**Product**
A solenoid-operated directional control valve, bolted to a manifold. It starts, stops and reverses one hydraulic cylinder or motor.

**Who needs it**
Builders of presses, lifting gear and mobile machines, who want a valve that fits the manifolds they already have. We expect to sell 50,000 a year.

**What it must do**
- Three positions: P to A with B to T, P to B with A to T, and rest.
- At rest, P is shut while A and B drain to T. It returns to rest when current stops.
- Shift at any supply pressure, from zero up.
- Work by hand with a simple tool: at most 200 N, with 25 bar in the tank line and no flow.

**Ratings**
- 315 bar at P, A and B; 160 bar at T; 140 l/min of mineral oil at -20 to 70 °C.
- Leakage from P at rest: at most 0.4 l/min at 315 bar and 32 cSt.
- Shift within 100 ms.
- 24 V DC, still shifting at 21.6 V; at most 40 W per energised side at 24 V.
- Continuous duty in air at 40 °C; IP65 with plugs fitted.

**Must fit**
- ISO 4401-05. Four M6 threads on 54 x 46 mm. From one screw hole: P (27, 6.3), A (16.7, 21.4), B (37.3, 21.4), T (3.2, 32.5) and (50.8, 32.5). Ports at most 11.2 mm.
- Plugs to EN 175301-803 form A: power blades 18 mm apart, earth on a third side, M3 screw in the middle.

**Size and service**
- At most 330 x 80 x 110 mm with connectors upward and no plugs; at most 6.5 kg.
- Electrical parts are replaced without opening the oil space. Connectors can face up or to either side.

**Shop and suppliers**
We machine, grind, hone, assemble and test. Suppliers cover forging, plastics, castings of all kinds, sintering, pressings, springs, extrusion, heat treatment, rubber, coil winding, plating and electronics.

**Design reasoning**

**What the ratings ask**

I size for 350 bar at P, A and B, 210 bar at T and 160 l/min, which leaves a margin over the brief. The hard case is a half-started shift: the supply edge has just opened, nearly all the pressure drops across it, and the jet tries to close it. The coil is then hot and on 21.6 V.

**1. The solenoids move the spool directly**

A small pilot valve could shift a large spool with little current. But it needs pilot pressure, and the brief wants shifting from zero. A pilot about 46 mm high on a 74.5 mm body would also pass the 110 mm limit. So one sliding spool lies between two solenoids.

**2. The solenoids run in oil**

A dry solenoid needs a sealed push pin. At 160 bar in the tank line, a 7 mm pin is pushed back with 16 x 38.5 = 616 N, far above any pull available here. I flood the armature tubes instead. The pins need no seal, but the tubes must bear tank pressure.

**3. A 16 mm spool with 3.5 mm of stroke**

- P overlaps by 1.5 mm, so a full stroke opens 2 mm: π x 16 x 2 = 100 mm², about the 98.5 mm² of an 11.2 mm port.
- A 12 mm spool has only 113 mm² of section in all. A 100 mm² passage round it would leave a core of 4 mm. At 16 mm the waist is 9.6 mm.
- A and B drain through 1 mm openings at rest.
- The spool is case-hardened 16MnCr5, matched to its bore with 4 to 6 µm of radial play. A balancing groove lies in each sealing length.
- With 1.1 mm of net sealing length and 6 µm of play, two gaps leak 0.11 l/min at 315 bar when concentric, and 2.5 times that, 0.28, with the spool against one side.

**4. Supply edges that weaken the jet force**

Closing force is density x flow x jet speed x cosine of the jet angle. At 350 bar the jet reaches about 284 m/s. A square edge throws it at 69 degrees: 870 x 0.00267 x 284 x 0.36 = about 237 N. Coves that undercut the edge by 37 degrees turn the jet to about 80 degrees, for about 114 N. A 45 degree ramp in the path to tank gives some back, so I reckon with 100 N. At 1.8 mm of stroke the centring spring adds 42 N, and the two armatures' bias springs a net 4 N.

**5. Centring by steps, not by matched springs**

Two springs acting straight on the spool would balance somewhere near the middle. If each 34 N preload varies by 10%, the difference is 6.8 N against a joint rate of 9 N/mm: 0.75 mm off, most of the drain opening. So each spring holds a cupped washer on a step in the body, and the spool's shoulders lie between the washers. Spring force rises from 34 to about 49 N over the stroke.

**6. Pull where the jet is worst**

- The armature starts 3.7 mm from the core's pole face. After 1.6 mm it enters a recess in the core, and the pull climbs just after the P edge opens at 1.5 mm. I estimate 160 N there, hot and at 21.6 V, against 146 N.
- A tube all of stainless steel would put its whole wall into the magnetic circuit. I use mild steel with a short stainless ring at the working gap. Brass foil and play then leave only 0.2 mm a side between armature and tube.
- The tube is 32 mm outside and 23 inside. Its hoop stress at 210 bar is 21 x (32² + 23²) / (32² - 23²) = 66 N/mm².
- A 0.2 mm brass shim keeps the armature off the core, so remanence cannot hold it. Two notches in the shim keep the oil path open.
- The winding has about 17 ohms at 20 °C: 24² / 17 = 34 W.

**7. A coil that lifts off**

The coil slides over the closed tube and is held by a plastic nut. It is encapsulated in a steel can, which carries the flux and is earthed through the flux washer. One pin fits any of three holes in the body, for a connector facing up or to either side. O-rings at both ends keep out water; the face ring is squeezed from 2 to 1.6 mm.

**8. An override that the oil returns**

A brass pin passes through the tube's end plug. It crosses 4 mm of free travel, then pushes armature and spool through 3.5 mm. Its 5.5 mm stem bears 59 N at 25 bar. Springs and seal friction add about 80 N.

**9. The body**

The passages cross, bend and join, so the body is ductile iron GJS-600, cast round a core. Drilling from a solid block would need plugged cross-holes at 350 bar. Five chambers, 5.5 mm wide, surround the bore, and a bridge joins the two for tank. Control edges are machined, because a cast edge cannot hold the overlap. Screw seats lie 30 mm above the manifold, for M6 x 40 screws.

At 15.5 N m four class 10.9 screws clamp with about 52 kN. With P, A and B at 350 bar and both T ports at 210, the oil would lift with 28 kN.

**Making 50,000 a year**

- **Body:** sand cast, machined, honed, then ground underneath. It needs draft, rounded cores and stock on control edges.
- **Spool, armature, core, ring, tube, plug, spring washers, override parts and inserts:** turned from bar or tube. Spool and armature are ground; core, ring and tube are bored in line after brazing.
- **Push pin:** headed from wire and ground.
- **Can:** deep-drawn, with a bottom radius; its rim is rolled over the flux washer.
- **Flux parts, shim, foil, blades and nameplate:** stamped from strip, with simple outlines.
- **Bobbin, carrier, encapsulation and nut:** moulded in PA6-GF30, with draft. The nut's thread core unscrews.
- **Springs and windings:** coiled and wound to our sizes.
- **Bought:** O-rings, square port seals, locating pins and grooved pins.

**Order of assembly**

1. Press each push pin into its armature, with the shim between.
2. Braze core, ring and tube; bore and plate them. Put in foil, armature and bias spring. Weld on the plug with its override fitted. The override seal is FKM, because it is in place during welding.
3. Wind and tape the bobbin. Add flux washer with earth blade, then terminal carrier; solder the wires. Add flux ring and can, roll the rim, encapsulate, press in the locating pin, and print the hot-surface mark on the can.
4. Slide the spool into the body. At each end add washer, spring, tube, face seal, coil, outer seal and nut.
5. Fit port seals, test, and pin on the nameplate.

**Check against the brief**

| Target | Verdict |
|---|---|
| 50,000 a year | To be tested: the processes suit the volume, but output is not yet tried. Brazing and welding are on neither our list nor the suppliers', so a source must be found first |
| Three positions, rest state, return | Positions and rest state met: P overlaps 1.5 mm, A and B open 1 mm. Spring return at full pressure and flow is to be tested |
| Shifts from zero pressure | Met: no pilot supply |
| Hand force 200 N at 25 bar | Met by estimate: 140 N |
| 315 bar, 160 bar at T | To be tested. Hoop stress in the tube walls is 66 N/mm² at 210 bar; I estimate up to 200 at the body's fillets at 350 bar, against a yield of 370 |
| 140 l/min, shifting at 21.6 V | To be tested: margin about a tenth at my higher design point |
| Leakage 0.4 l/min | Not shown yet: up to 0.28 in a rigid bore, but 0.8 µm more radial play would bring it to 0.4, and 315 bar widens the bore. That growth must be worked out before release; if it is too much, the spool needs a closer match or a longer overlap |
| 100 ms | To be tested; estimate 30 to 60 |
| 40 W | Met at 20 °C and above: 34 W with a winding of 17 ohms. Narrowly missed on a start at -20 °C, when the cold winding briefly takes just over 40 W, or 24² / (17 x 0.95 x 0.843) = 42.3 W if the coil is 5% low. Before release it needs about 7% more turns of the same wire, and a trial winding must show whether the bobbin holds them or the coil, tube and nut must be laid out longer: at 18.2 ohms, even a coil 5% low takes 24² / (18.2 x 0.95 x 0.843) = 39.5 W cold, with almost the same pull |
| Continuous duty, oil temperatures, IP65 | To be tested |
| ISO 4401-05, EN 175301-803 | Met: hole pattern and blade positions as given |
| 330 x 80 x 110 mm | Met: 296 x 70.2 x 95 |
| 6.5 kg | Met: 5.5 kg |
| Coil change, connector direction | Met: coil slides off the closed tube; three pin holes |

**Trade-offs I accept**

- The pull margin at full pressure and flow is thin. It needs a switching-limit test first.
- Tank pressure resists the override. At 160 bar it takes about 460 N, which is no longer hand work.
- The cans get too hot to touch. Each has a hot-surface mark printed on its side in heat-proof ink, which the model doesn't show, and the manual calls for a guard on the machine, open to the air, wherever hands can reach the cans.
- The two coils must never be powered together, or a load may keep moving when it should reverse. The manual forbids powering the coils until the machine's control interlocks their outputs.

The model still has the 17 ohm winding.

design.py (build123d, millimetres) builds the pieces and their assembly, and ends with product, the parts list, where each made piece names the folder of its shop programs. Its other words: bodies: what moves as one, the first standing still; joins: how the copies of a body hold; joints: a tree, each at 0 in the pose drawn; after: joints that move first; stops: copies that meet at the end of a range; followers: pushed along until they touch; springs: their two ends; order: each copy with the way it comes from, and how far; show: about six seconds of the product at work; stands: false if it is held, hung or bolted down; mounted: what a wall, door or bench holds; part_of: the larger machine; yearly: how many are made in a year; spec: the ratings, loads, sizes and flows of such a product. Part 1 of 2:

FILE: design.py
"""Solenoid directional control valve, size 10, 4/3 with a float centre, spring-centred, 24 V DC."""
from functools import cache
from math import radians, tan

from build123d import *


# Body: x along the spool, the mounting face at z = 0
BODY_L, BODY_W, BODY_H = 92, 70, 74.5
AXIS_Z = 41.5
PARTING_Z, CAST_DRAFT = 12, 1
EDGE_R, ROOT_R, FOOT_CHAMFER = 2, 3, 1
TOP_W, TOP_BLEND, SHOULDER_DROP, SHOULDER_R = 48, 20, 2, 4
SHELF_Z, WAIST_Y = 30.5, 16.5
SCALLOP_X, SCALLOP_R = 34.5, 6
BELLY_X, BELLY_Y, BELLY_FLANK = 20.5, 24, 30
PAD_H, PAD_RIM = 0.8, 0.5
GATE_X, GATE_L, GATE_H, GATE_PROUD = 23.5, 14, 4, 0.2  # what is left of the two ingates

# Mounting face to ISO 4401-05-04-0-05 (NG10), for screws ISO 4762 M6 x 40
BOLT_X, BOLT_Y, BOLT_HOLE = 54, 46, 6.6
SEAT_D, SEAT_Z = 11, 30
PORTS = {"TA": (-23.8, -9.5), "A": (-10.3, 1.6), "P": (0, 16.7), "B": (10.3, 1.6), "TB": (23.8, -9.5)}
PORT_D, PORT_DEPTH = 11.2, {"TA": 19, "A": 14, "P": 22, "B": 14, "TB": 19}
PORT_SEAL_D, PORT_SEAL_DEPTH = 15.7, 1.35  # for square rings of size 014

# Bore with five cored chambers, whose control edges are machined
BORE_D = 16
WORK_X, TANK_X, CHAMBER_W = 11, 23, 5.5
CHAMBER_X = dict(zip(PORTS, (-TANK_X, -WORK_X, 0, WORK_X, TANK_X)))
CHAMBER_D, WORK_D, CORE_R = 22, 25, 2.5  # small, well-rounded chambers spare the webs between them
LEG_W, LEG_END = 19, {"TA": (-5.5, 19), "A": (1.6, 14), "P": (14, 22), "B": (1.6, 14), "TB": (-5.5, 19)}  # y, z
BRIDGE_Z, BRIDGE_H, BRIDGE_R = 60.5, 7, 3  # the bridge joins the tank chambers
CONTROL_D, CONTROL_W, DRAIN_X = 20, CHAMBER_W + 3, 18  # grooves at A and B, and the inner edge of those at T
STEP_X = 29  # the spring washers rest here
VENT_D, VENT_R = 2.5, 10.75  # spring room to tank
CORE_THREAD, THREAD_PITCH = 26, 1.5  # M26 x 1.5, oiled and tightened to 120 N m
TAP_DEPTH = BODY_L / 2 - STEP_X - 1.5 * THREAD_PITCH
GLAND_D, GLAND_DEPTH, GLAND_LEAD = 26.8, 2.5, 0.6

# Spool, washers and springs
STROKE, OVERLAP, UNDERLAP = 3.5, 1.5, 1  # centred, P is shut while A and B drain
SPOOL_D = BORE_D - 0.01  # graded and matched to its bore within 0.002
LAND_FROM = WORK_X - CONTROL_W / 2 - OVERLAP
LAND_TO = WORK_X + CONTROL_W / 2 - UNDERLAP
WAIST_D, COVE_R, UNDERCUT = 9.6, 2, 0.4  # coves undercut the P edges by 37 degrees: the jet leaves at 80, with half the closing force
NECK_D, NECK_R, RAMP_TO = 10, 0.5, 24.5  # the oil on its way to T strikes a 45 degree ramp and helps the spool open
RAMP_FROM = RAMP_TO - (SPOOL_D - NECK_D) / 2
BALANCE_N, BALANCE_W, BALANCE_DEPTH = 5, 0.4, 0.2  # one lies in each length that seals, centred or shifted
BALANCE_X = [LAND_FROM + (k + 0.5) * (LAND_TO - LAND_FROM) / BALANCE_N for k in range(BALANCE_N)]
STUB_D, STUB_L, CENTRE_DEPTH = 10, 8, 2
WASHER_D, WASHER_HOLE, WASHER_T = 18.5, STUB_D + 2 * NECK_R, 1.5
CUP_D, CUP_DEPTH = 16.3, 3  # the washer is cupped over the spool's end land, which returns into it along a lead-in
SHOULDER_X = STEP_X + CUP_DEPTH
SPOOL_END = SHOULDER_X + STUB_L
SPRING_D, SPRING_WIRE, SPRING_L = 16, 1.6, 22
BREAK, LEAD_IN, PLAY, PRESS = 0.5, 0.3, 0.05, 0.03  # chamfers of turned ends and of fits, slip fit and press fit

# Coil; z runs outward from the body's end face
CAN_D, CAN_L, CAN_R = 63, 73.5, 4
CAN_LIP, CAN_LIP_L = 0.6, 2.5  # the rim is rolled in
CAN_T, COIL_BORE = 2.5, 32.3
SEAL_GAP = 1.6  # room of the O-ring between coil and body
SET_BACK = 0.15  # of the plastic and its gate mark, so that the can's steel rim bears on the body
FLUX_D, FLUX_T, LIP_GRIP = 60, 4, 0.9  # the rim clamps the flux washer on a shoulder, which also earths the can
FOOT_Y, STAKE_LAP, STAKE_PITCH = 28.4, 0.6, 9.5  # the earth terminal is staked in a notch of the washer
FLUX_RING_D, FLUX_RING_T = CAN_D - 2 * CAN_R, 2  # doubles the can's bottom, where the flux enters the tube
DOWEL_D, DOWEL_L, DOWEL_R, DOWEL_HOLE, DOWEL_DEPTH = 3, 8, 22, 3.4, 4.5
DOWEL_ANGLES = (180, 270, 360)  # the connector can be set upward or to either side
BOBBIN_Z = SEAL_GAP + FLUX_T
BOBBIN_L = CAN_L - CAN_T - FLUX_RING_T - BOBBIN_Z
BOBBIN_D, BARREL_D, MOULD_DRAFT = 56, 35, 0.6
LEAD_CHEEK_T, CHEEK_T, CHEEK_SLOPE = 3, 1, 1
WINDING_D = BOBBIN_D - 0.4  # under a wrap of glass tape
WINDING_ROOM = [(WINDING_D, LEAD_CHEEK_T), (BARREL_D, LEAD_CHEEK_T + CHEEK_SLOPE),
                (BARREL_D, BOBBIN_L - CHEEK_T - CHEEK_SLOPE), (WINDING_D, BOBBIN_L - CHEEK_T)]
LEAD_W, LEAD_T, LEAD_TOP, START_Y, FINISH_Y = 1, 0.8, 33, 15, 23  # the start lead's slot runs down to the barrel, the other only to the top layers
LEDGE_FROM, PEG_PITCH, PEG_D, PEG_H, PEG_Z, LUG_D, LUG_H = 6.4, 19.6, 2, 3, 1.8, 4, 4.5  # the carrier's seat on the cheek
NOTCH_W = 26.5
NOTCH_L, NOTCH_R = 33, 1.5

# Connector to EN 175301-803 form A
BASE_W, BASE_H, BASE_R, BASE_EDGE, BASE_TOP, BASE_Z = 30, 14, 2.5, 0.4, 41.5, 19.5
CARRIER_W, CARRIER_SUNK = 23.5, 0.3
CARRIER_T, CHANNEL_W, CHANNEL_PITCH, WINDOW_W = 3, 2, 13, 5.5  # the wire is soldered on through the window
BOSS_D, BOSS_H = 8, 0.8
BLADE_PITCH, BLADE_T, BLADE_HOLE, BLADE_BEND, BLADE_R = 18, 0.8, 1.8, 0.65, 0.8
POWER_W, POWER_H, POWER_HOLE_Z = 5.2, 10, 5.5
WING_H, WING_TOP, WING_ROOT = 2.3, 8.5, -3
TAIL_W, TAIL_END = POWER_W - 2 * (BLADE_T + BLADE_BEND), -12
EARTH_W, EARTH_H, EARTH_HOLE_Z = 6.3, 12, 8
MOAT_L, MOAT_W, MOAT_DEPTH = 8.5, 2.8, 0.8
FOOT_L, FOOT_Z = 9, FOOT_Y - BASE_TOP
LEDGE_Y, LEAD_X = BASE_TOP + TAIL_END, (BLADE_PITCH - BLADE_T - LEAD_W) / 2
INSERT_D, INSERT_THREAD = 5.5, 3
INSERT_L, INSERT_WAIST, INSERT_GROOVE = 10, 4.6, 2
INSERT_PITCH, INSERT_TAPPED, INSERT_DRILLED = 0.5, 7, 8.5  # blind, to keep the melt out

# Coil nut
NUT_L, NUT_FOOT_D, NUT_FOOT_L = 28.5, 41.5, 3
COLLAR_D, COLLAR_FROM, COLLAR_TO = 44.5, 7, 9.5
GRIP_D, GRIP_TO = 42.5, 15
NOSE_D, NOSE_Z, NUT_GROOVE_D, NUT_GROOVE_W = 36, 25, 34.5, 2
FLUTES, FLUTE_R, FLUTE_DEPTH = 12, 4.5, 1.5
NUT_MOUTH = 29.8
NUT_SEAT, NUT_THREAD_TO = 2.8, 22  # the conical seat wedges an O-ring against both coil and tube

# Pole tube, armature and override
TUBE_D, TUBE_BORE = 32, 23  # the end plug is threaded M32 x 1.5
CORE_NOSE, CORE_NECK = TAP_DEPTH - 1.5 * THREAD_PITCH, 23.6
POCKET_D, POCKET_Z = 17, SHOULDER_X + WASHER_T + SPRING_L - BODY_L / 2
MOUTH_D, MOUTH_DEPTH = WASHER_D + 1, 4  # the washer lifts into the nose
CORE_BORE, POLE_Z = 9, 26
FLATS_AF, FLATS_Z, FLATS_W, FLATS_D = 27, 10, 13, 31  # sunk, so that a spanner's burrs miss the coil
CONE_L, CONE_LAND = 2.1, 1  # the armature enters the core's cone, and pulls harder, as the P edge opens
RING_L, SCARF_L = 12, 3  # a short ring, which the solid core props against the pressure
FOIL_T, FOIL_END_PLAY, FOIL_SLIT = 0.15, 0.6, 4  # the slit in degrees
SHIM_D, SHIM_HOLE, SHIM_T = 12.5, 5.2, 0.2
SHIM_NOTCH_W = 2  # two notches keep the tube open to the core's bore while the armature is home
ARMATURE_D, ARMATURE_L = TUBE_BORE - 2 * FOIL_T - 0.1, 33.5
OILWAY_D, OILWAY_R, PIN_SOCKET = 3, 8, 7
PUSH_D, PUSH_SPIGOT, PUSH_CHAMFER = 7, 5, 0.7
PUSH_SPIGOT_L = PIN_SOCKET + SHIM_T + PLAY  # pressed to the socket's floor, so that the shim is captive but not pinched
BIAS_D, BIAS_WIRE, BIAS_POCKET_D, BIAS_POCKET = 8.5, 0.9, 9, 18.5  # keeps the push pin on the spool and the override out
FREE_TRAVEL = STROKE + 0.5  # behind the armature
OVERRIDE_TRAVEL = FREE_TRAVEL + STROKE
BIAS_L = BIAS_POCKET + FREE_TRAVEL
PLUG_SPIGOT, WELD_BEVEL, WELD_ROOT_D = 4, 1, TUBE_BORE + 1.5  # a narrow V through the wall, its root fused into the spigot
PLUG_THREAD_L, RELIEF_D, RELIEF_W = 11, 29.7, 3
STEM_D, STEM_SPIGOT, HEAD_D, HEAD_T, HEAD_ROOM = 5.5, 4, 12, 2, 13
STEM_GROOVE_D, STEM_GROOVE_W, STEM_GROOVE_Z = 3.8, 1.4, 18
BUTTON_D, BUTTON_T, DIMPLE_D, DIMPLE_DEPTH = 29, 5, 5.5, 0.8
ARMATURE_Z = POLE_Z + STROKE + SHIM_T
PUSH_Z = ARMATURE_Z + PIN_SOCKET - PUSH_SPIGOT_L
PUSH_L = PUSH_Z + BODY_L / 2 - SPOOL_END
PLUG_Z = ARMATURE_Z + ARMATURE_L + FREE_TRAVEL
RING_Z = POLE_Z + CONE_L - SCARF_L
SCARF_TIP, SCARF_RIM = TUBE_BORE + 2 * CONE_LAND, TUBE_D - 2 * CONE_LAND
GUIDE_Z = RING_Z + RING_L - SCARF_L
GUIDE_L = PLUG_Z + PLUG_SPIGOT - GUIDE_Z
FOIL_L = PLUG_Z - POLE_Z - FOIL_END_PLAY
BUTTON_Z = CAN_L + NUT_L - BUTTON_T
PLUG_L = BUTTON_Z - OVERRIDE_TRAVEL - PLUG_Z
STEM_L = BUTTON_Z - PLUG_Z
OVERRIDE_L = STEM_L + BUTTON_T - DIMPLE_DEPTH

# Nameplate and its grooved pins, ISO 8746
PLATE_L, PLATE_W, PLATE_T, PLATE_R, PLATE_HOLE = 50, 23, 0.5, 2, 2.3
PLATE_Z = BODY_H + PAD_H
RIVET_PITCH, RIVET_HEAD, RIVET_HEAD_H = 44, 3.5, 1.2
RIVET_D, RIVET_L, RIVET_DEPTH = 2, 4, 4.5

# Seals, bore x cord; of 90 Shore A at ports and cores, and of 75 where they slide or keep out water
PORT_RING, CORE_RING, STEM_RING = (12.42, 1.68), (23.5, 2), (STEM_GROOVE_D, 1)
COIL_RING, FACE_RING = (31.5, 2), (52, 2)  # against water: under the nut, and on the body round the locating pin

UPRIGHT = (Align.CENTER, Align.CENTER, Align.MIN)
ENDS = [Plane((s * BODY_L / 2, 0, AXIS_Z), x_dir=(0, s, 0), z_dir=(s, 0, 0)).location for s in (-1, 1)]  # solenoids a and b
SPOOL_AXIS = Pos(0, 0, AXIS_Z) * Rot(0, 90, 0)
BASE_FACE = Plane((0, BASE_TOP, BASE_Z), x_dir=(0, 0, 1), z_dir=(0, 1, 0))
BASE_AT = BASE_FACE.location
POWER_AT = [Rot(0, 0, a) * Pos(0, (BLADE_PITCH + BLADE_T) / 2) * Rot(90, 0, 0) for a in (0, 180)]
EARTH_AT = Rot(0, 0, -90) * Pos(0, (BLADE_T - BLADE_PITCH) / 2) * Rot(90, 0, 0)
INSERT_AT = Pos(0, 0, BOSS_H - INSERT_L)
LUG_AT = [Pos(BOBBIN_Z + PEG_Z - BASE_Z, s * PEG_PITCH / 2, TAIL_END) for s in (-1, 1)]


def lean(height, angle):
    return height * tan(radians(angle))


def turned(*profile, mode=Mode.ADD):
    """Revolves a closed profile of (diameter, z) about the z axis."""
    revolve(Face(Wire.make_polygon([(d / 2, 0, z) for d, z in profile])), Axis.Z, mode=mode)


def rod(d, z0, z1, mode=Mode.ADD):
    with Locations((0, 0, z0)):
        Cylinder(d / 2, z1 - z0, align=UPRIGHT, mode=mode)


def bored(d, z0, z1):
    rod(d, z0, z1, Mode.SUBTRACT)


def sleeve(outer, inner, length):
    with BuildPart() as ring:
        rod(outer, 0, length)
        bored(inner, 0, length)
    return ring.part


def flank_recess():
    """The room over one shelf: a scallop at each bolt, and the belly of the chambers between them."""
    out, top = BODY_W / 2 + 5, BODY_H + 1
    shelf = Plane.XY.offset(SHELF_Z)
    with BuildPart() as recess:
        with BuildSketch(shelf) as scallop:
            Polygon((BELLY_X, WAIST_Y), (SCALLOP_X, WAIST_Y), (SCALLOP_X, out), (BELLY_X - lean(out - WAIST_Y, BELLY_FLANK), out), align=None)
            fillet(scallop.vertices().group_by(Axis.Y)[0], SCALLOP_R)
        extrude(amount=top - SHELF_Z)
        draft(recess.faces().filter_by(Plane.XY, reverse=True), shelf, -CAST_DRAFT)
        mirror(about=Plane.YZ)
        with BuildSketch(Plane.YZ):
            with BuildLine():
                foot = Line((BELLY_Y + lean(AXIS_Z - SHELF_Z, CAST_DRAFT), SHELF_Z), (BELLY_Y, AXIS_Z))
                belly = TangentArc(foot @ 1, (WAIST_Y, top), tangent=foot % 1)
                Polyline(belly @ 1, (BODY_W, top), (BODY_W, SHELF_Z), foot @ 0)
            make_face()
        extrude(amount=BOLT_X / 2, both=True)
        fillet(recess.edges(Select.NEW).filter_by_position(Axis.Y, 0, BODY_W / 2).filter_by_position(Axis.Z, SHELF_Z + 1, top - 0.1), EDGE_R)
    return recess.part


@cache
def body_outside():
    half = BODY_W / 2
    with BuildPart() as block:
        with BuildSketch(Plane.YZ) as section:
            side = [(half - lean(PARTING_Z, CAST_DRAFT), 0), (half, PARTING_Z),
                    (half - lean(BODY_H - PARTING_Z, CAST_DRAFT), BODY_H - SHOULDER_DROP), (TOP_W / 2, BODY_H)]
            Polygon(*side, *[(-y, z) for y, z in side[::-1]], align=None)
            fillet(section.vertices().group_by(Axis.Y)[-2], SHOULDER_R)
            fillet(section.vertices().group_by(Axis.Y)[-1], TOP_BLEND)
        extrude(amount=BODY_L / 2, both=True)
        fillet(block.faces().filter_by(Axis.X).edges().filter_by_position(Axis.Z, 1, BODY_H + 1), EDGE_R)
        recess = flank_recess()
        with PolarLocations(0, 2):
            add(recess, mode=Mode.SUBTRACT)
        fillet([e for e in block.edges().filter_by_position(Axis.Z, SHELF_Z - 0.01, SHELF_Z + 0.01) if abs(e.center().Y) < half - 1], ROOT_R)
        fillet([e for e in block.edges().filter_by_position(Axis.Z, SHELF_Z - 0.01, SHELF_Z + 0.01) if abs(e.center().Y) > half - 1], EDGE_R)
        with BuildSketch(Plane.XY.offset(PLATE_Z)):
            RectangleRounded(PLATE_L + 2 * PAD_RIM, PLATE_W + 2 * PAD_RIM, PLATE_R + PAD_RIM)
        extrude(amount=-PAD_H, taper=-45)
    return block.part


@cache
def galleries():
    """The cored oil space: five ring chambers, a leg from each to its port, and the tank bridge."""
    with BuildPart() as room:
        with BuildSketch(Plane.XZ):
            for grow, rise, mode in ((1, BRIDGE_H, Mode.ADD), (-1, 0, Mode.SUBTRACT)):
                with Locations((0, AXIS_Z)):
                    RectangleRounded(2 * TANK_X + grow * CHAMBER_W, 2 * (BRIDGE_Z + rise - AXIS_Z), BRIDGE_R + rise, mode=mode)
            with Locations((0, AXIS_Z)):
                Rectangle(BODY_L, BODY_H, align=(Align.CENTER, Align.MAX), mode=Mode.SUBTRACT)
        extrude(amount=LEG_W / 2, both=True)
        fillet(room.faces().filter_by(Axis.Y).edges().filter_by_position(Axis.Z, AXIS_Z + 1, BODY_H), CORE_R)
        for port, x in CHAMBER_X.items():
            with BuildPart() as chamber:
                with BuildSketch(Plane.YZ.offset(x)) as outline:
                    centre, end = Vector(0, AXIS_Z), Vector(LEG_END[port])
                    with Locations(centre):
                        Circle((WORK_D if port in ("A", "B") else CHAMBER_D) / 2)
                    SlotCenterPoint((centre + end) / 2, end, LEG_W)
                    fillet(outline.edges().filter_by(GeomType.LINE).vertices().sort_by_distance(centre)[:2], ROOT_R)
                extrude(amount=CHAMBER_W / 2, both=True)
                fillet(chamber.faces().filter_by(Axis.X).edges(), CORE_R)
    return room.part


def make_body():
    with BuildPart() as body:
        add(body_outside())
        chamfer(body.faces().sort_by(Axis.Z)[0].edges(), FOOT_CHAMFER)
        with BuildSketch(Plane.XZ.offset(BODY_W / 2 + GATE_PROUD)):
            with Locations((-GATE_X, PARTING_Z), (GATE_X, PARTING_Z)):
                SlotOverall(GATE_L, GATE_H)
        extrude(amount=-2 * GATE_PROUD)
        add(galleries(), mode=Mode.SUBTRACT)
        with Locations(SPOOL_AXIS):
            bored(BORE_D, -BODY_L / 2, BODY_L / 2)
            for x in (-WORK_X, WORK_X):
                bored(CONTROL_D, x - CONTROL_W / 2, x + CONTROL_W / 2)
        with Locations(*ENDS):
            bored(CONTROL_D, DRAIN_X - BODY_L / 2, TANK_X - BODY_L / 2)
            with Locations((0, 0, STEP_X - BODY_L / 2)):
                CounterSinkHole(BORE_D / 2, BORE_D / 2 + LEAD_IN, STEP_X - TANK_X, 60)
            bored(CORE_THREAD - THREAD_PITCH, STEP_X - BODY_L / 2, 0)
            bored(CORE_THREAD, -TAP_DEPTH, 0)
            CounterSinkHole(GLAND_D / 2, GLAND_D / 2 + GLAND_LEAD, GLAND_DEPTH, 60)
            with Locations((0, VENT_R)):
                Hole(VENT_D / 2, BODY_L / 2 - TANK_X)
            with Locations(*[Rot(0, 0, a) * Pos(DOWEL_R, 0) for a in DOWEL_ANGLES]):
                Hole(DOWEL_HOLE / 2, DOWEL_DEPTH)
        for port, place in PORTS.items():
            with Locations(Pos(*place) * Rot(180, 0, 0)):
                CounterBoreHole(PORT_D / 2, PORT_SEAL_D / 2, PORT_SEAL_DEPTH, PORT_DEPTH[port])
        with GridLocations(BOLT_X, BOLT_Y, 2, 2):
            bored(BOLT_HOLE, 0, SEAT_Z)
            bored(SEAT_D, SEAT_Z, AXIS_Z)
        with GridLocations(RIVET_PITCH, 0, 2, 1):
            bored(RIVET_D, PLATE_Z - RIVET_DEPTH, PLATE_Z)
    return body.part


def make_spool():
    with BuildPart() as spool:
        turned((0, 0), (SPOOL_D, 0), (SPOOL_D, LAND_TO), (NECK_D, LAND_TO), (NECK_D, RAMP_FROM), (SPOOL_D, RAMP_TO),
               (SPOOL_D, SHOULDER_X - LEAD_IN), (SPOOL_D - 2 * LEAD_IN, SHOULDER_X), (STUB_D, SHOULDER_X), (STUB_D, SPOOL_END), (0, SPOOL_END))
        rims = spool.edges().filter_by(GeomType.CIRCLE).filter_by(lambda e: e.radius < NECK_D / 2 + NECK_R).sort_by(Axis.Z)
        fillet(rims[:-1], NECK_R)
        chamfer(spool.edges().filter_by(GeomType.CIRCLE).sort_by(Axis.Z)[-1], BREAK)
        turned((0, SPOOL_END), (2 * lean(CENTRE_DEPTH, 30), SPOOL_END), (0, SPOOL_END - CENTRE_DEPTH), mode=Mode.SUBTRACT)
        with BuildSketch(Plane.XZ):
            with Locations((WAIST_D / 2 + COVE_R, 0)):
                SlotOverall(2 * (LAND_FROM + UNDERCUT), 2 * COVE_R, rotation=90)
            with Locations(*[(SPOOL_D / 2, z) for z in BALANCE_X]):
                Rectangle(2 * BALANCE_DEPTH, BALANCE_W)
        revolve(axis=Axis.Z, mode=Mode.SUBTRACT)
        mirror(about=Plane.XY)
    return spool.part


def make_spring_washer():
    with BuildPart() as washer:
        rod(WASHER_D, 0, CUP_DEPTH + WASHER_T)
        chamfer(washer.edges().sort_by(Axis.Z)[-1], BREAK)
        bored(CUP_D, 0, CUP_DEPTH)
        chamfer(washer.edges().group_by(Axis.Z)[0].sort_by(SortBy.RADIUS)[0], LEAD_IN)
        bored(WASHER_HOLE, 0, CUP_DEPTH + WASHER_T)
    return washer.part


def make_spring():
    return sleeve(SPRING_D, SPRING_D - 2 * SPRING_WIRE, SPRING_L)


def make_pole_core():
    with BuildPart() as core:
        rod(CORE_THREAD, -CORE_NOSE, -GLAND_DEPTH)
        chamfer(core.edges().sort_by(Axis.Z)[0], 2 * BREAK)
        rod(CORE_NECK, -GLAND_DEPTH, 0)
        rod(TUBE_D, 0, FLATS_Z)
        rod(FLATS_D, FLATS_Z, FLATS_Z + FLATS_W)
        rod(TUBE_D, FLATS_Z + FLATS_W, RING_Z)
        turned((0, RING_Z), (SCARF_RIM, RING_Z), (SCARF_TIP, POLE_Z + CONE_L), (0, POLE_Z + CONE_L))
        bored(TUBE_BORE, POLE_Z, POLE_Z + CONE_L)
        with Locations(Pos(0, 0, -CORE_NOSE) * Rot(180, 0, 0)):
            CounterBoreHole(POCKET_D / 2, MOUTH_D / 2, MOUTH_DEPTH, CORE_NOSE + POCKET_Z)
        bored(CORE_BORE, POCKET_Z, POLE_Z)
        with Locations((0, 0, FLATS_Z)), GridLocations(FLATS_AF + TUBE_D, 0, 2, 1):
            Box(TUBE_D, TUBE_D, FLATS_W, align=UPRIGHT, mode=Mode.SUBTRACT)
    return core.part


def make_gap_ring():
    with BuildPart() as ring:
        turned((TUBE_D, RING_L / 2), (TUBE_D, 0), (SCARF_RIM, 0), (SCARF_TIP, SCARF_L), (TUBE_BORE, SCARF_L), (TUBE_BORE, RING_L / 2))
        mirror(about=Plane.XY.offset(RING_L / 2))
    return ring.part


def make_guide_tube():
    with BuildPart() as tube:
        turned((TUBE_BORE, 0), (SCARF_TIP, 0), (SCARF_RIM, SCARF_L), (TUBE_D, SCARF_L), (TUBE_D, GUIDE_L - WELD_BEVEL),
               (WELD_ROOT_D, GUIDE_L), (TUBE_BORE + 2 * LEAD_IN, GUIDE_L), (TUBE_BORE, GUIDE_L - lean(LEAD_IN, 60)))
    return tube.part


def make_end_plug():
    relief = PLUG_L - PLUG_THREAD_L - RELIEF_W
    with BuildPart() as plug:
        rod(TUBE_BORE - PLAY, 0, PLUG_SPIGOT)
        chamfer(plug.edges().sort_by(Axis.Z)[0], LEAD_IN)
        turned((0, PLUG_SPIGOT), (WELD_ROOT_D, PLUG_SPIGOT), (TUBE_D, PLUG_SPIGOT + WELD_BEVEL), (TUBE_D, relief), (0, relief))
        rod(RELIEF_D, relief, relief + RELIEF_W)
        rod(TUBE_D, relief + RELIEF_W, PLUG_L)
        chamfer(plug.edges().sort_by(Axis.Z)[-1], 2 * BREAK)
        bored(HEAD_ROOM, 0, HEAD_T)
        with Locations(Pos(0, 0, HEAD_T) * Rot(180, 0, 0)):
            CounterSinkHole(STEM_D / 2, STEM_D / 2 + GLAND_LEAD, counter_sink_angle=60)
    return plug.part


def make_bearing_foil():
    with BuildPart() as foil:
        with BuildSketch(Plane.XZ), Locations((TUBE_BORE / 2, 0)):
            Rectangle(FOIL_T, FOIL_L, align=(Align.MAX, Align.MIN))
        revolve(axis=Axis.Z, revolution_arc=360 - FOIL_SLIT)
    return foil.part


def make_armature():
    with BuildPart() as armature:
        rod(ARMATURE_D, 0, ARMATURE_L)
        chamfer(armature.edges().filter_by(GeomType.CIRCLE), LEAD_IN)
        with Locations(Rot(180, 0, 0)):
            CounterSinkHole(PUSH_SPIGOT / 2, PUSH_SPIGOT / 2 + LEAD_IN, PIN_SOCKET, 60)
        bored(BIAS_POCKET_D, ARMATURE_L - BIAS_POCKET, ARMATURE_L)
        with PolarLocations(OILWAY_R, 2, start_angle=90):
            bored(OILWAY_D, 0, ARMATURE_L)
    return armature.part


def make_bias_spring():
    return sleeve(BIAS_D, BIAS_D - 2 * BIAS_WIRE, BIAS_L)


def make_shim():
    with BuildPart() as shim:
        with BuildSketch():
            Circle(SHIM_D / 2)
            Circle(SHIM_HOLE / 2, mode=Mode.SUBTRACT)
            with PolarLocations(SHIM_D / 2, 2, start_angle=90):
                SlotOverall(SHIM_D - PUSH_D, SHIM_NOTCH_W, mode=Mode.SUBTRACT)
        extrude(amount=SHIM_T)
    return shim.part


def make_push_pin():
    with BuildPart() as pin:
        rod(PUSH_D, -PUSH_L, 0)
        rod(PUSH_SPIGOT + PRESS, 0, PUSH_SPIGOT_L)
        ends = pin.edges().group_by(Axis.Z)
        chamfer(ends[0] + ends[-1], PUSH_CHAMFER)
    return pin.part


def make_override_pin():
    with BuildPart() as pin:
        rod(HEAD_D, 0, HEAD_T)
        rod(STEM_D - PLAY, HEAD_T, STEM_GROOVE_Z)
        rod(STEM_GROOVE_D, STEM_GROOVE_Z, STEM_GROOVE_Z + STEM_GROOVE_W)
        rod(STEM_D - PLAY, STEM_GROOVE_Z + STEM_GROOVE_W, STEM_L)
        rod(STEM_SPIGOT + PRESS, STEM_L, OVERRIDE_L)
        chamfer(pin.edges().sort_by(Axis.Z)[-1], BREAK / 2)
    return pin.part


def make_override_button():
    with BuildPart() as button:
        rod(BUTTON_D, 0, BUTTON_T)
        chamfer(button.edges().filter_by(GeomType.CIRCLE), BREAK / 2)
        bored(STEM_SPIGOT, 0, BUTTON_T)
        bored(DIMPLE_D, BUTTON_T - DIMPLE_DEPTH, BUTTON_T)
    return button.part


@cache
def make_can(rolled=True):
    with BuildPart() as can:
        rod(CAN_D, 0, CAN_L)
        fillet(can.edges().sort_by(Axis.Z)[-1], CAN_R)
        offset(amount=-CAN_T, openings=can.faces().sort_by(Axis.Z)[0])
        bored(COIL_BORE, 0, CAN_L)
        bored(FLUX_D, 0, BOBBIN_Z)
        if rolled:
            turned((FLUX_D - 2 * LIP_GRIP, 0), (FLUX_D, 0), (FLUX_D, SEAL_GAP))
            turned((CAN_D - 2 * CAN_LIP, 0), (CAN_D, 0), (CAN_D, CAN_LIP_L), mode=Mode.SUBTRACT)
        else:
            chamfer(can.edges().group_by(Axis.Z)[0].sort_by(SortBy.RADIUS)[0], LEAD_IN)
        with BuildSketch(Plane.XZ):
            RectangleRounded(NOTCH_W, 2 * NOTCH_L, NOTCH_R)
        extrude(amount=-CAN_D, mode=Mode.SUBTRACT)
    return can.part


def make_flux_washer(staked=True):
    with BuildPart() as washer:
        with BuildSketch():
            Circle(FLUX_D / 2)
            Circle(COIL_BORE / 2, mode=Mode.SUBTRACT)
            with Locations((0, -DOWEL_R)):
                Circle((DOWEL_D - PRESS) / 2, mode=Mode.SUBTRACT)
            with Locations((0, FOOT_Y)):
                for width, height in ((EARTH_W, BLADE_T), (EARTH_W - 2 * STAKE_LAP if staked else EARTH_W, FLUX_T)):
                    Rectangle(width, height, align=(Align.CENTER, Align.MIN), mode=Mode.SUBTRACT)
            if staked:
                with Locations((0, FLUX_D / 2 - BREAK)), GridLocations(STAKE_PITCH, 0, 2, 1):
                    Circle(STAKE_LAP, mode=Mode.SUBTRACT)
        extrude(amount=FLUX_T)
    return washer.part


def make_flux_ring():
    return sleeve(FLUX_RING_D, COIL_BORE, FLUX_RING_T)


@cache
def lead_slots():
    with BuildPart() as slots:
        for x, low in ((LEAD_X, START_Y), (-LEAD_X, FINISH_Y)):
            with BuildSketch(Plane.XZ.offset(-low)), Locations((x, LEAD_CHEEK_T - LEAD_T)):
                Rectangle(LEAD_W, LEAD_T + CHEEK_SLOPE, align=(Align.CENTER, Align.MIN))
            extrude(amount=low - LEDGE_Y, taper=-MOULD_DRAFT)
        bored(BARREL_D, 0, BOBBIN_L)
    return slots.part


def make_bobbin():
    mouth = COIL_BORE + lean(BOBBIN_L, MOULD_DRAFT)
    with BuildPart() as bobbin:
        turned((COIL_BORE, BOBBIN_L / 2), (mouth, 0), (BOBBIN_D, 0), (BOBBIN_D, LEAD_CHEEK_T), *WINDING_ROOM,
               (BOBBIN_D, BOBBIN_L - CHEEK_T), (BOBBIN_D, BOBBIN_L), (mouth, BOBBIN_L))
        with BuildSketch():
            with Locations((LEDGE_FROM, FINISH_Y)):
                Rectangle((PEG_PITCH + LUG_D) / 2 - LEDGE_FROM, LEDGE_Y - FINISH_Y, align=Align.MIN)
            mirror(about=Plane.YZ)
        extrude(amount=LEAD_CHEEK_T)
        with BuildSketch(Plane.XZ.offset(-LEDGE_Y)), Locations((0, PEG_Z)), GridLocations(PEG_PITCH, 0, 2, 1):
            Circle(PEG_D / 2 - PLAY)
        extrude(amount=-PEG_H)
        chamfer(bobbin.edges().group_by(Axis.Y)[-1], LEAD_IN)
        add(lead_slots(), mode=Mode.SUBTRACT)
    return bobbin.part


def make_winding():
    """With the taped ends of the wire: up their slots in the cheek, over the cover tape and onto the terminals' tails."""
    tail, over = BASE_Z - BOBBIN_Z + LEAD_T / 2, BOBBIN_D / 2
    with BuildPart() as winding:
        add(lead_slots())
        split(bisect_by=Plane.XZ.offset(-over - LEAD_T))
        add(Pos(0, 0, LEAD_CHEEK_T) * make_cover_tape(), mode=Mode.SUBTRACT)
        turned(*WINDING_ROOM)
        for x in (LEAD_X, -LEAD_X):
            with BuildSketch(Plane.YZ.offset(x)):
                Polygon((over, LEAD_CHEEK_T), (over + LEAD_T, LEAD_CHEEK_T), (over + LEAD_T, tail - LEAD_T), (LEAD_TOP, tail - LEAD_T), (LEAD_TOP, tail),
                        (over, tail), align=None)
            extrude(amount=LEAD_W / 2, both=True)
    return winding.part


def make_cover_tape():
    return sleeve(BOBBIN_D, WINDING_D, BOBBIN_L - LEAD_CHEEK_T - CHEEK_T)


def make_power_terminal():
    """y runs up from the top of the base; the edges are bent toward +z, to a U."""
    with BuildPart() as blade:
        with BuildSketch(Plane.XZ.offset(-WING_TOP)) as section:
            for inset, mode in ((0, Mode.ADD), (BLADE_T, Mode.SUBTRACT)):
                with Locations((0, WING_H)):
                    RectangleRounded(POWER_W - 2 * inset, 2 * (WING_H - inset), BLADE_BEND + BLADE_T - inset, mode=mode)
            Rectangle(POWER_W, 2 * WING_H, mode=Mode.INTERSECT)
        extrude(amount=WING_TOP - WING_ROOT)
        with BuildSketch() as web:
            with Locations((0, TAIL_END)):
                Rectangle(TAIL_W, POWER_H - TAIL_END, align=(Align.CENTER, Align.MIN))
            fillet(web.vertices().group_by(Axis.Y)[-1], BLADE_R)
        extrude(amount=BLADE_T)
        with Locations((0, POWER_HOLE_Z)):
            Hole(BLADE_HOLE / 2)
    return blade.part


def make_earth_terminal():
    """y runs up from the top of the base; the foot is bent toward +z, and lies in the notch of the flux washer."""
    with BuildPart() as blade:
        with BuildSketch(Plane.YZ) as section:
            heel, instep = (FOOT_Z, 0), (FOOT_Z + BLADE_T, BLADE_T)
            Polygon(heel, (EARTH_H, 0), (EARTH_H, BLADE_T), instep, (FOOT_Z + BLADE_T, FOOT_L), (FOOT_Z, FOOT_L), align=None)
            fillet(section.vertices().sort_by_distance(instep)[0], BLADE_BEND)
            fillet(section.vertices().sort_by_distance(heel)[0], BLADE_BEND + BLADE_T)
        extrude(amount=EARTH_W / 2, both=True)
        fillet(blade.edges().filter_by(Axis.Z).group_by(Axis.Y)[-1], BLADE_R)
        with Locations((0, EARTH_HOLE_Z)):
            Hole(BLADE_HOLE / 2)
    return blade.part


def make_insert():
    with BuildPart() as insert:
        rod(INSERT_WAIST, 0, INSERT_L)
        rod(INSERT_D, 0, (INSERT_L - INSERT_GROOVE) / 2)
        rod(INSERT_D, (INSERT_L + INSERT_GROOVE) / 2, INSERT_L)
        with Locations((0, 0, INSERT_L)):
            CounterBoreHole((INSERT_THREAD - INSERT_PITCH) / 2, INSERT_THREAD / 2, INSERT_TAPPED, INSERT_DRILLED)
    return insert.part


def contacts():
    """The metal in the carrier, in its coordinates: the first three are moulded in, and the earth terminal passes a slot."""
    return [INSERT_AT * make_insert(), *[place * make_power_terminal() for place in POWER_AT], EARTH_AT * make_earth_terminal()]


@cache
def make_carrier():
    """Holds the terminals. It stands on the bobbin's pegs and ledges, clear of the winding; z = 0 is the top of the connector base."""
    metal = contacts()
    with BuildPart() as carrier:
        with BuildSketch(Plane.XY.offset(-CARRIER_SUNK)):
            RectangleRounded(CARRIER_W, CARRIER_W, BREAK)
        extrude(amount=TAIL_END + CARRIER_SUNK, taper=-MOULD_DRAFT)
        with BuildSketch(Plane.XY.offset(-CARRIER_T)):
            Rectangle(WINDOW_W, BASE_W)
            with GridLocations(CHANNEL_PITCH, 0, 2, 1):
                Rectangle(CHANNEL_W, BASE_W)
            with Locations((-CHANNEL_PITCH / 2, 0)):
                Rectangle(BASE_W / 2, MOAT_L, align=(Align.MAX, Align.CENTER))
        extrude(amount=-BASE_TOP / 2, taper=-MOULD_DRAFT, mode=Mode.SUBTRACT)
        with Locations((-BLADE_PITCH / 2, 0)):
            Box(MOAT_W, MOAT_L, 2 * MOAT_DEPTH, mode=Mode.SUBTRACT)
        with Locations(*LUG_AT):
            Cone(LUG_D / 2, LUG_D / 2 - lean(LUG_H, MOULD_DRAFT), LUG_H, align=UPRIGHT)
            bored(PEG_D, 0, PEG_H + BREAK)
        turned((0, BOSS_H), (BOSS_D, BOSS_H), (BOSS_D, -CARRIER_T), (BOSS_D - lean(INSERT_L, 2 * MOULD_DRAFT), BOSS_H - INSERT_L), (0, BOSS_H - INSERT_L))
        bored(INSERT_THREAD, BOSS_H - INSERT_L, BOSS_H)
        add(metal, mode=Mode.SUBTRACT)
    return carrier.part


@cache
def coil_inserts():
    """All that lies in the mould when the coil is encapsulated."""
    return [make_can(), Pos(0, 0, SEAL_GAP) * make_flux_washer(), Pos(0, 0, BOBBIN_Z) * make_bobbin(), Pos(0, 0, BOBBIN_Z) * make_winding(),
            Pos(0, 0, BOBBIN_Z + LEAD_CHEEK_T) * make_cover_tape(), Pos(0, 0, BOBBIN_Z + BOBBIN_L) * make_flux_ring(),
            *[BASE_AT * piece for piece in (make_carrier(), *contacts())]]


def make_encapsulation():
    """One shot forms the connector base, closes the can's notch, fills the can round the winding and lines its rim round the face O-ring."""
    inserts = coil_inserts()
    with BuildPart() as shot:
        turned((0, 0), (CAN_D - 2 * CAN_LIP, 0), (CAN_D, CAN_LIP_L), (CAN_D, NOTCH_L), (0, NOTCH_L))
        Box(NOTCH_W, CAN_D, CAN_L, align=(Align.CENTER, Align.MIN, Align.MIN), mode=Mode.INTERSECT)
        rod(CAN_D - 2 * CAN_T, BOBBIN_Z, CAN_L - CAN_T)
        fillet(shot.edges().sort_by(Axis.Z)[-1], CAN_R - CAN_T)
        with BuildSketch(BASE_FACE):
            RectangleRounded(BASE_W, BASE_W, BASE_R)
        extrude(amount=-BASE_H, taper=-MOULD_DRAFT)
        fillet(shot.faces().sort_by(Axis.Y)[-1].edges(), BASE_EDGE)
        rod(FLUX_D, 0, SEAL_GAP)
        split(bisect_by=Plane.XY.offset(SET_BACK))
        with BuildSketch(BASE_FACE):
            RectangleRounded(CARRIER_W, CARRIER_W, BREAK)
        extrude(amount=-CARRIER_T, mode=Mode.SUBTRACT)
        with Locations(BASE_FACE):
            bored(INSERT_D, BOSS_H - INSERT_L, 0)
            with Locations(*LUG_AT):
                bored(PEG_D, 0, LUG_H)
        bored(BOBBIN_D, 0, BOBBIN_Z + BOBBIN_L)
        bored(FLUX_RING_D, 0, CAN_L)
        for insert in inserts:
            add(insert, mode=Mode.SUBTRACT)
    return shot.part


def make_nut():
    with BuildPart() as nut:
        with BuildSketch(Plane.XZ):
            with BuildLine():
                grip = Line((GRIP_D / 2, COLLAR_TO), (GRIP_D / 2 - lean(GRIP_TO - COLLAR_TO, MOULD_DRAFT), GRIP_TO))
                dome = TangentArc(grip @ 1, (NOSE_D / 2, NOSE_Z), tangent=grip % 1)
                foot = Polyline(dome @ 1, (0, NOSE_Z), (0, 0), (NUT_FOOT_D / 2, 0), (NUT_FOOT_D / 2 + lean(NUT_FOOT_L, MOULD_DRAFT), NUT_FOOT_L))
                blend = TangentArc(foot @ 1, (COLLAR_D / 2 - lean(COLLAR_TO - COLLAR_FROM, MOULD_DRAFT), COLLAR_FROM), tangent=foot % 1)
                Polyline(blend @ 1, (COLLAR_D / 2, COLLAR_TO), grip @ 0)
            make_face()
        revolve(axis=Axis.Z)
        with BuildSketch(Plane.XY.offset(COLLAR_TO)), PolarLocations(GRIP_D / 2 - FLUTE_DEPTH + FLUTE_R, FLUTES, start_angle=180 / FLUTES):
            Circle(FLUTE_R)
        extrude(amount=NOSE_Z - COLLAR_TO, taper=-MOULD_DRAFT, mode=Mode.SUBTRACT)
        rod(NUT_GROOVE_D, NOSE_Z, NUT_L)
        rod(NOSE_D, NOSE_Z + NUT_GROOVE_W, NUT_L)
        fillet(nut.edges().sort_by(Axis.Z)[-1], BREAK)
        turned((0, 0), (TUBE_D + 2 * NUT_SEAT, 0), (TUBE_D, NUT_SEAT), (TUBE_D, NUT_THREAD_TO),
               (NUT_MOUTH + 2 * lean(NUT_L - NUT_THREAD_TO, MOULD_DRAFT), NUT_THREAD_TO), (NUT_MOUTH, NUT_L), (0, NUT_L), mode=Mode.SUBTRACT)
    return nut.part


def make_nameplate():
    with BuildPart() as plate:
        with BuildSketch():
            RectangleRounded(PLATE_L, PLATE_W, PLATE_R)
            with GridLocations(RIVET_PITCH, 0, 2, 1):
                Circle(PLATE_HOLE / 2, mode=Mode.SUBTRACT)
        extrude(amount=PLATE_T)
    return plate.part


def make_rivet():
    with BuildPart() as rivet:
        with BuildSketch(Plane.XZ):
            with BuildLine():
                dome = TangentArc((0, RIVET_HEAD_H), (RIVET_HEAD / 2, 0), tangent=(1, 0))
                Polyline(dome @ 1, (0, 0), dome @ 0)
            make_face()
        revolve(axis=Axis.Z)
        rod(RIVET_D + PRESS, -RIVET_L, 0)
        chamfer(rivet.edges().sort_by(Axis.Z)[0], BREAK / 2)
    return rivet.part


def make_locating_pin():
    with BuildPart() as pin:
        rod(DOWEL_D, 0, DOWEL_L)
        chamfer(pin.edges().filter_by(GeomType.CIRCLE), DOWEL_D / 10)
    return pin.part


def make_o_ring(bore, cord):
    with BuildPart() as ring:
        Torus((bore + cord) / 2, cord / 2)
    return ring.part


def make_port_seal():
    bore, cord = PORT_RING
    return sleeve(bore + 2 * cord, bore, cord)


def both(piece, z=0):
    """A copy on each solenoid, z outward from the body's end face."""
    return [end * Pos(0, 0, z) * piece for end in ENDS]

if __name__ == "__main__":
    assembly = Compound(children=[
        Location() * make_body(),  # Body-1
        SPOOL_AXIS * make_spool(),  # Spool-1
        *both(make_spring_washer(), STEP_X - BODY_L / 2),  # Spring washer
        *both(make_spring(), POCKET_Z - SPRING_L),  # Centring spring
        *both(make_pole_core()),  # Pole core
        *both(make_o_ring(*CORE_RING), -GLAND_DEPTH + CORE_RING[1] / 2),  # Core O-ring
        *both(make_gap_ring(), RING_Z),  # Gap ring
        *both(make_guide_tube(), GUIDE_Z),  # Guide tube
        *both(make_end_plug(), PLUG_Z),  # End plug
        *both(make_bearing_foil(), POLE_Z),  # Bearing foil
        *both(make_armature(), ARMATURE_Z),  # Armature
        *both(make_shim(), ARMATURE_Z - SHIM_T),  # Shim
        *both(make_push_pin(), PUSH_Z),  # Push pin
        *both(make_bias_spring(), PLUG_Z - BIAS_L),  # Bias spring
        *both(make_override_pin(), PLUG_Z),  # Override pin
        *both(make_o_ring(*STEM_RING), PLUG_Z + STEM_GROOVE_Z + STEM_GROOVE_W / 2),  # Override O-ring
        *both(make_override_button(), BUTTON_Z),  # Override button
        *both(make_can()),  # Coil can
        *both(make_flux_washer(), SEAL_GAP),  # Flux washer
        *both(Pos(0, -DOWEL_R) * make_locating_pin(), BOBBIN_Z - DOWEL_L),  # Locating pin
        *both(make_bobbin(), BOBBIN_Z),  # Bobbin
        *both(make_winding(), BOBBIN_Z),  # Winding
        *both(make_cover_tape(), BOBBIN_Z + LEAD_CHEEK_T),  # Cover tape
        *both(make_flux_ring(), BOBBIN_Z + BOBBIN_L),  # Flux ring
        *both(make_encapsulation()),  # Encapsulation
        *both(BASE_AT * make_carrier()),  # Terminal carrier
        *[end * BASE_AT * place * make_power_terminal() for end in ENDS for place in POWER_AT],  # Power terminal
        *both(BASE_AT * EARTH_AT * make_earth_terminal()),  # Earth terminal
        *both(BASE_AT * INSERT_AT * make_insert()),  # Threaded insert
        *both(make_o_ring(*FACE_RING), SEAL_GAP / 2),  # Face O-ring
        *both(make_o_ring(*COIL_RING), CAN_L + SEAL_GAP / 2),  # Coil O-ring
        *both(make_nut(), CAN_L),  # Coil nut
        *[Pos(x, y) * make_port_seal() for x, y in PORTS.values()],  # Port seal
        Pos(0, 0, PLATE_Z) * make_nameplate(),  # Nameplate-1
        *[Pos(s * RIVET_PITCH / 2, 0, PLATE_Z + PLATE_T) * make_rivet() for s in (-1, 1)],  # Drive rivet
    ])

SIDES = {1: "a", 2: "b"}
OUT = {1: [-1, 0, 0], 2: [1, 0, 0]}
UP, DOWN = [0, 0, 1], [0, 0, -1]


def on_axis(n, x):
    return [OUT[n][0] * x, 0, AXIS_Z]


def solenoid_joins(n):
    pairs = [("Gap ring", "Pole core", "braze"), ("Guide tube", "Gap ring", "braze"), ("End plug", "Guide tube", "weld"),  # by laser with wire, through the whole wall, dressed flush
             ("Push pin", "Armature", "press"), ("Override button", "Override pin", "press"),
             ("Coil can", "Flux washer", "stake"), ("Locating pin", "Flux washer", "press"), ("Winding", "Bobbin", "linked"),  # wound on
             ("Cover tape", "Winding", "linked"), ("Flux washer", "Earth terminal", "stake"),
             ("Terminal carrier", "Threaded insert", "overmould"),
             *[("Encapsulation", piece, "overmould") for piece in (
                 "Coil can", "Flux washer", "Flux ring", "Bobbin", "Winding", "Cover tape", "Terminal carrier", "Earth terminal", "Threaded insert")]]
    return [[f"{a}-{n}", f"{b}-{n}", how] for a, b, how in pairs] + [
        [f"{piece}-{n}", f"Power terminal-{k}", how] for k in (2 * n - 1, 2 * n) for piece, how in (("Winding", "solder"), ("Terminal carrier", "overmould"), ("Encapsulation", "overmould"))]


def solenoid_steps(n):
    out, back, side = OUT[n], OUT[3 - n], SIDES[n]

    def put(piece, way=None, travel=None, **more):
        name = f"{piece} {side}" if piece[0] == "@" else f"{piece}-{n}"
        return {"put": [name], **({"from": way, "travel": travel} if way else {}), **more}

    return [
        {"group": f"armature {side}", "steps": [put("Armature"), put("Shim", back, 10), put("Push pin", back, 20)]},
        {"group": f"pin {side}", "steps": [put("Override pin"), put("Override O-ring", out, 25)]},
        {"group": f"plug {side}", "steps": [put("End plug"), put("@pin", back, 45), put("Override button", out, 15)]},
        {"group": f"tube {side}", "steps": [
            put("Pole core"), put("Gap ring", out, 15), put("Guide tube", out, 15), put("Bearing foil", out, 50), put("@armature", out, 85),
            put("Bias spring", out, 25), put("@plug", out, 15), put("Core O-ring", back, 15)]},
        {"group": f"socket {side}", "steps": [
            {"put": [f"Threaded insert-{n}", f"Power terminal-{2 * n - 1}", f"Power terminal-{2 * n}"]}, put("Terminal carrier", UP, 30)]},
        {"group": f"earth {side}", "steps": [put("Flux washer"), put("Earth terminal", out, 10)]},
        {"group": f"coil {side}", "steps": [
            put("Bobbin"), put("Winding", in_place="wound"), put("Cover tape", in_place="wound"), put("@earth", back, 15), put("@socket", UP, 35),
            put("Flux ring", out, 10), put("Coil can", out, 80),
            put("Encapsulation", UP, 80),
            put("Locating pin", back, 15)]},
        put("Spring washer", out, 25), put("Centring spring", out, 25), put("@tube", out, 25), put("Face O-ring", out, 110), put("@coil", out, 115),
        put("Coil O-ring", out, 35), put("Coil nut", out, 35)]


def flow(inlet, outlet, bar, opens, shuts):
    return {"of": "mineral oil", "bar": bar, "in": [*PORTS[inlet], 3], "out": [*PORTS[outlet], 3], "open": {"shift": opens}, "shut": {"shift": shuts}}


def made(folder, material, finish, **more):
    return {"folder": folder, "material": material, "finish": finish, **more}


def o_ring(bore, cord, compound="NBR"):
    return {"bought": f"ORING {bore}x{cord}", "material": f"rubber {compound}"}


product = {
    "name": "Solenoid directional control valve, size 10",
    "yearly": 50000,
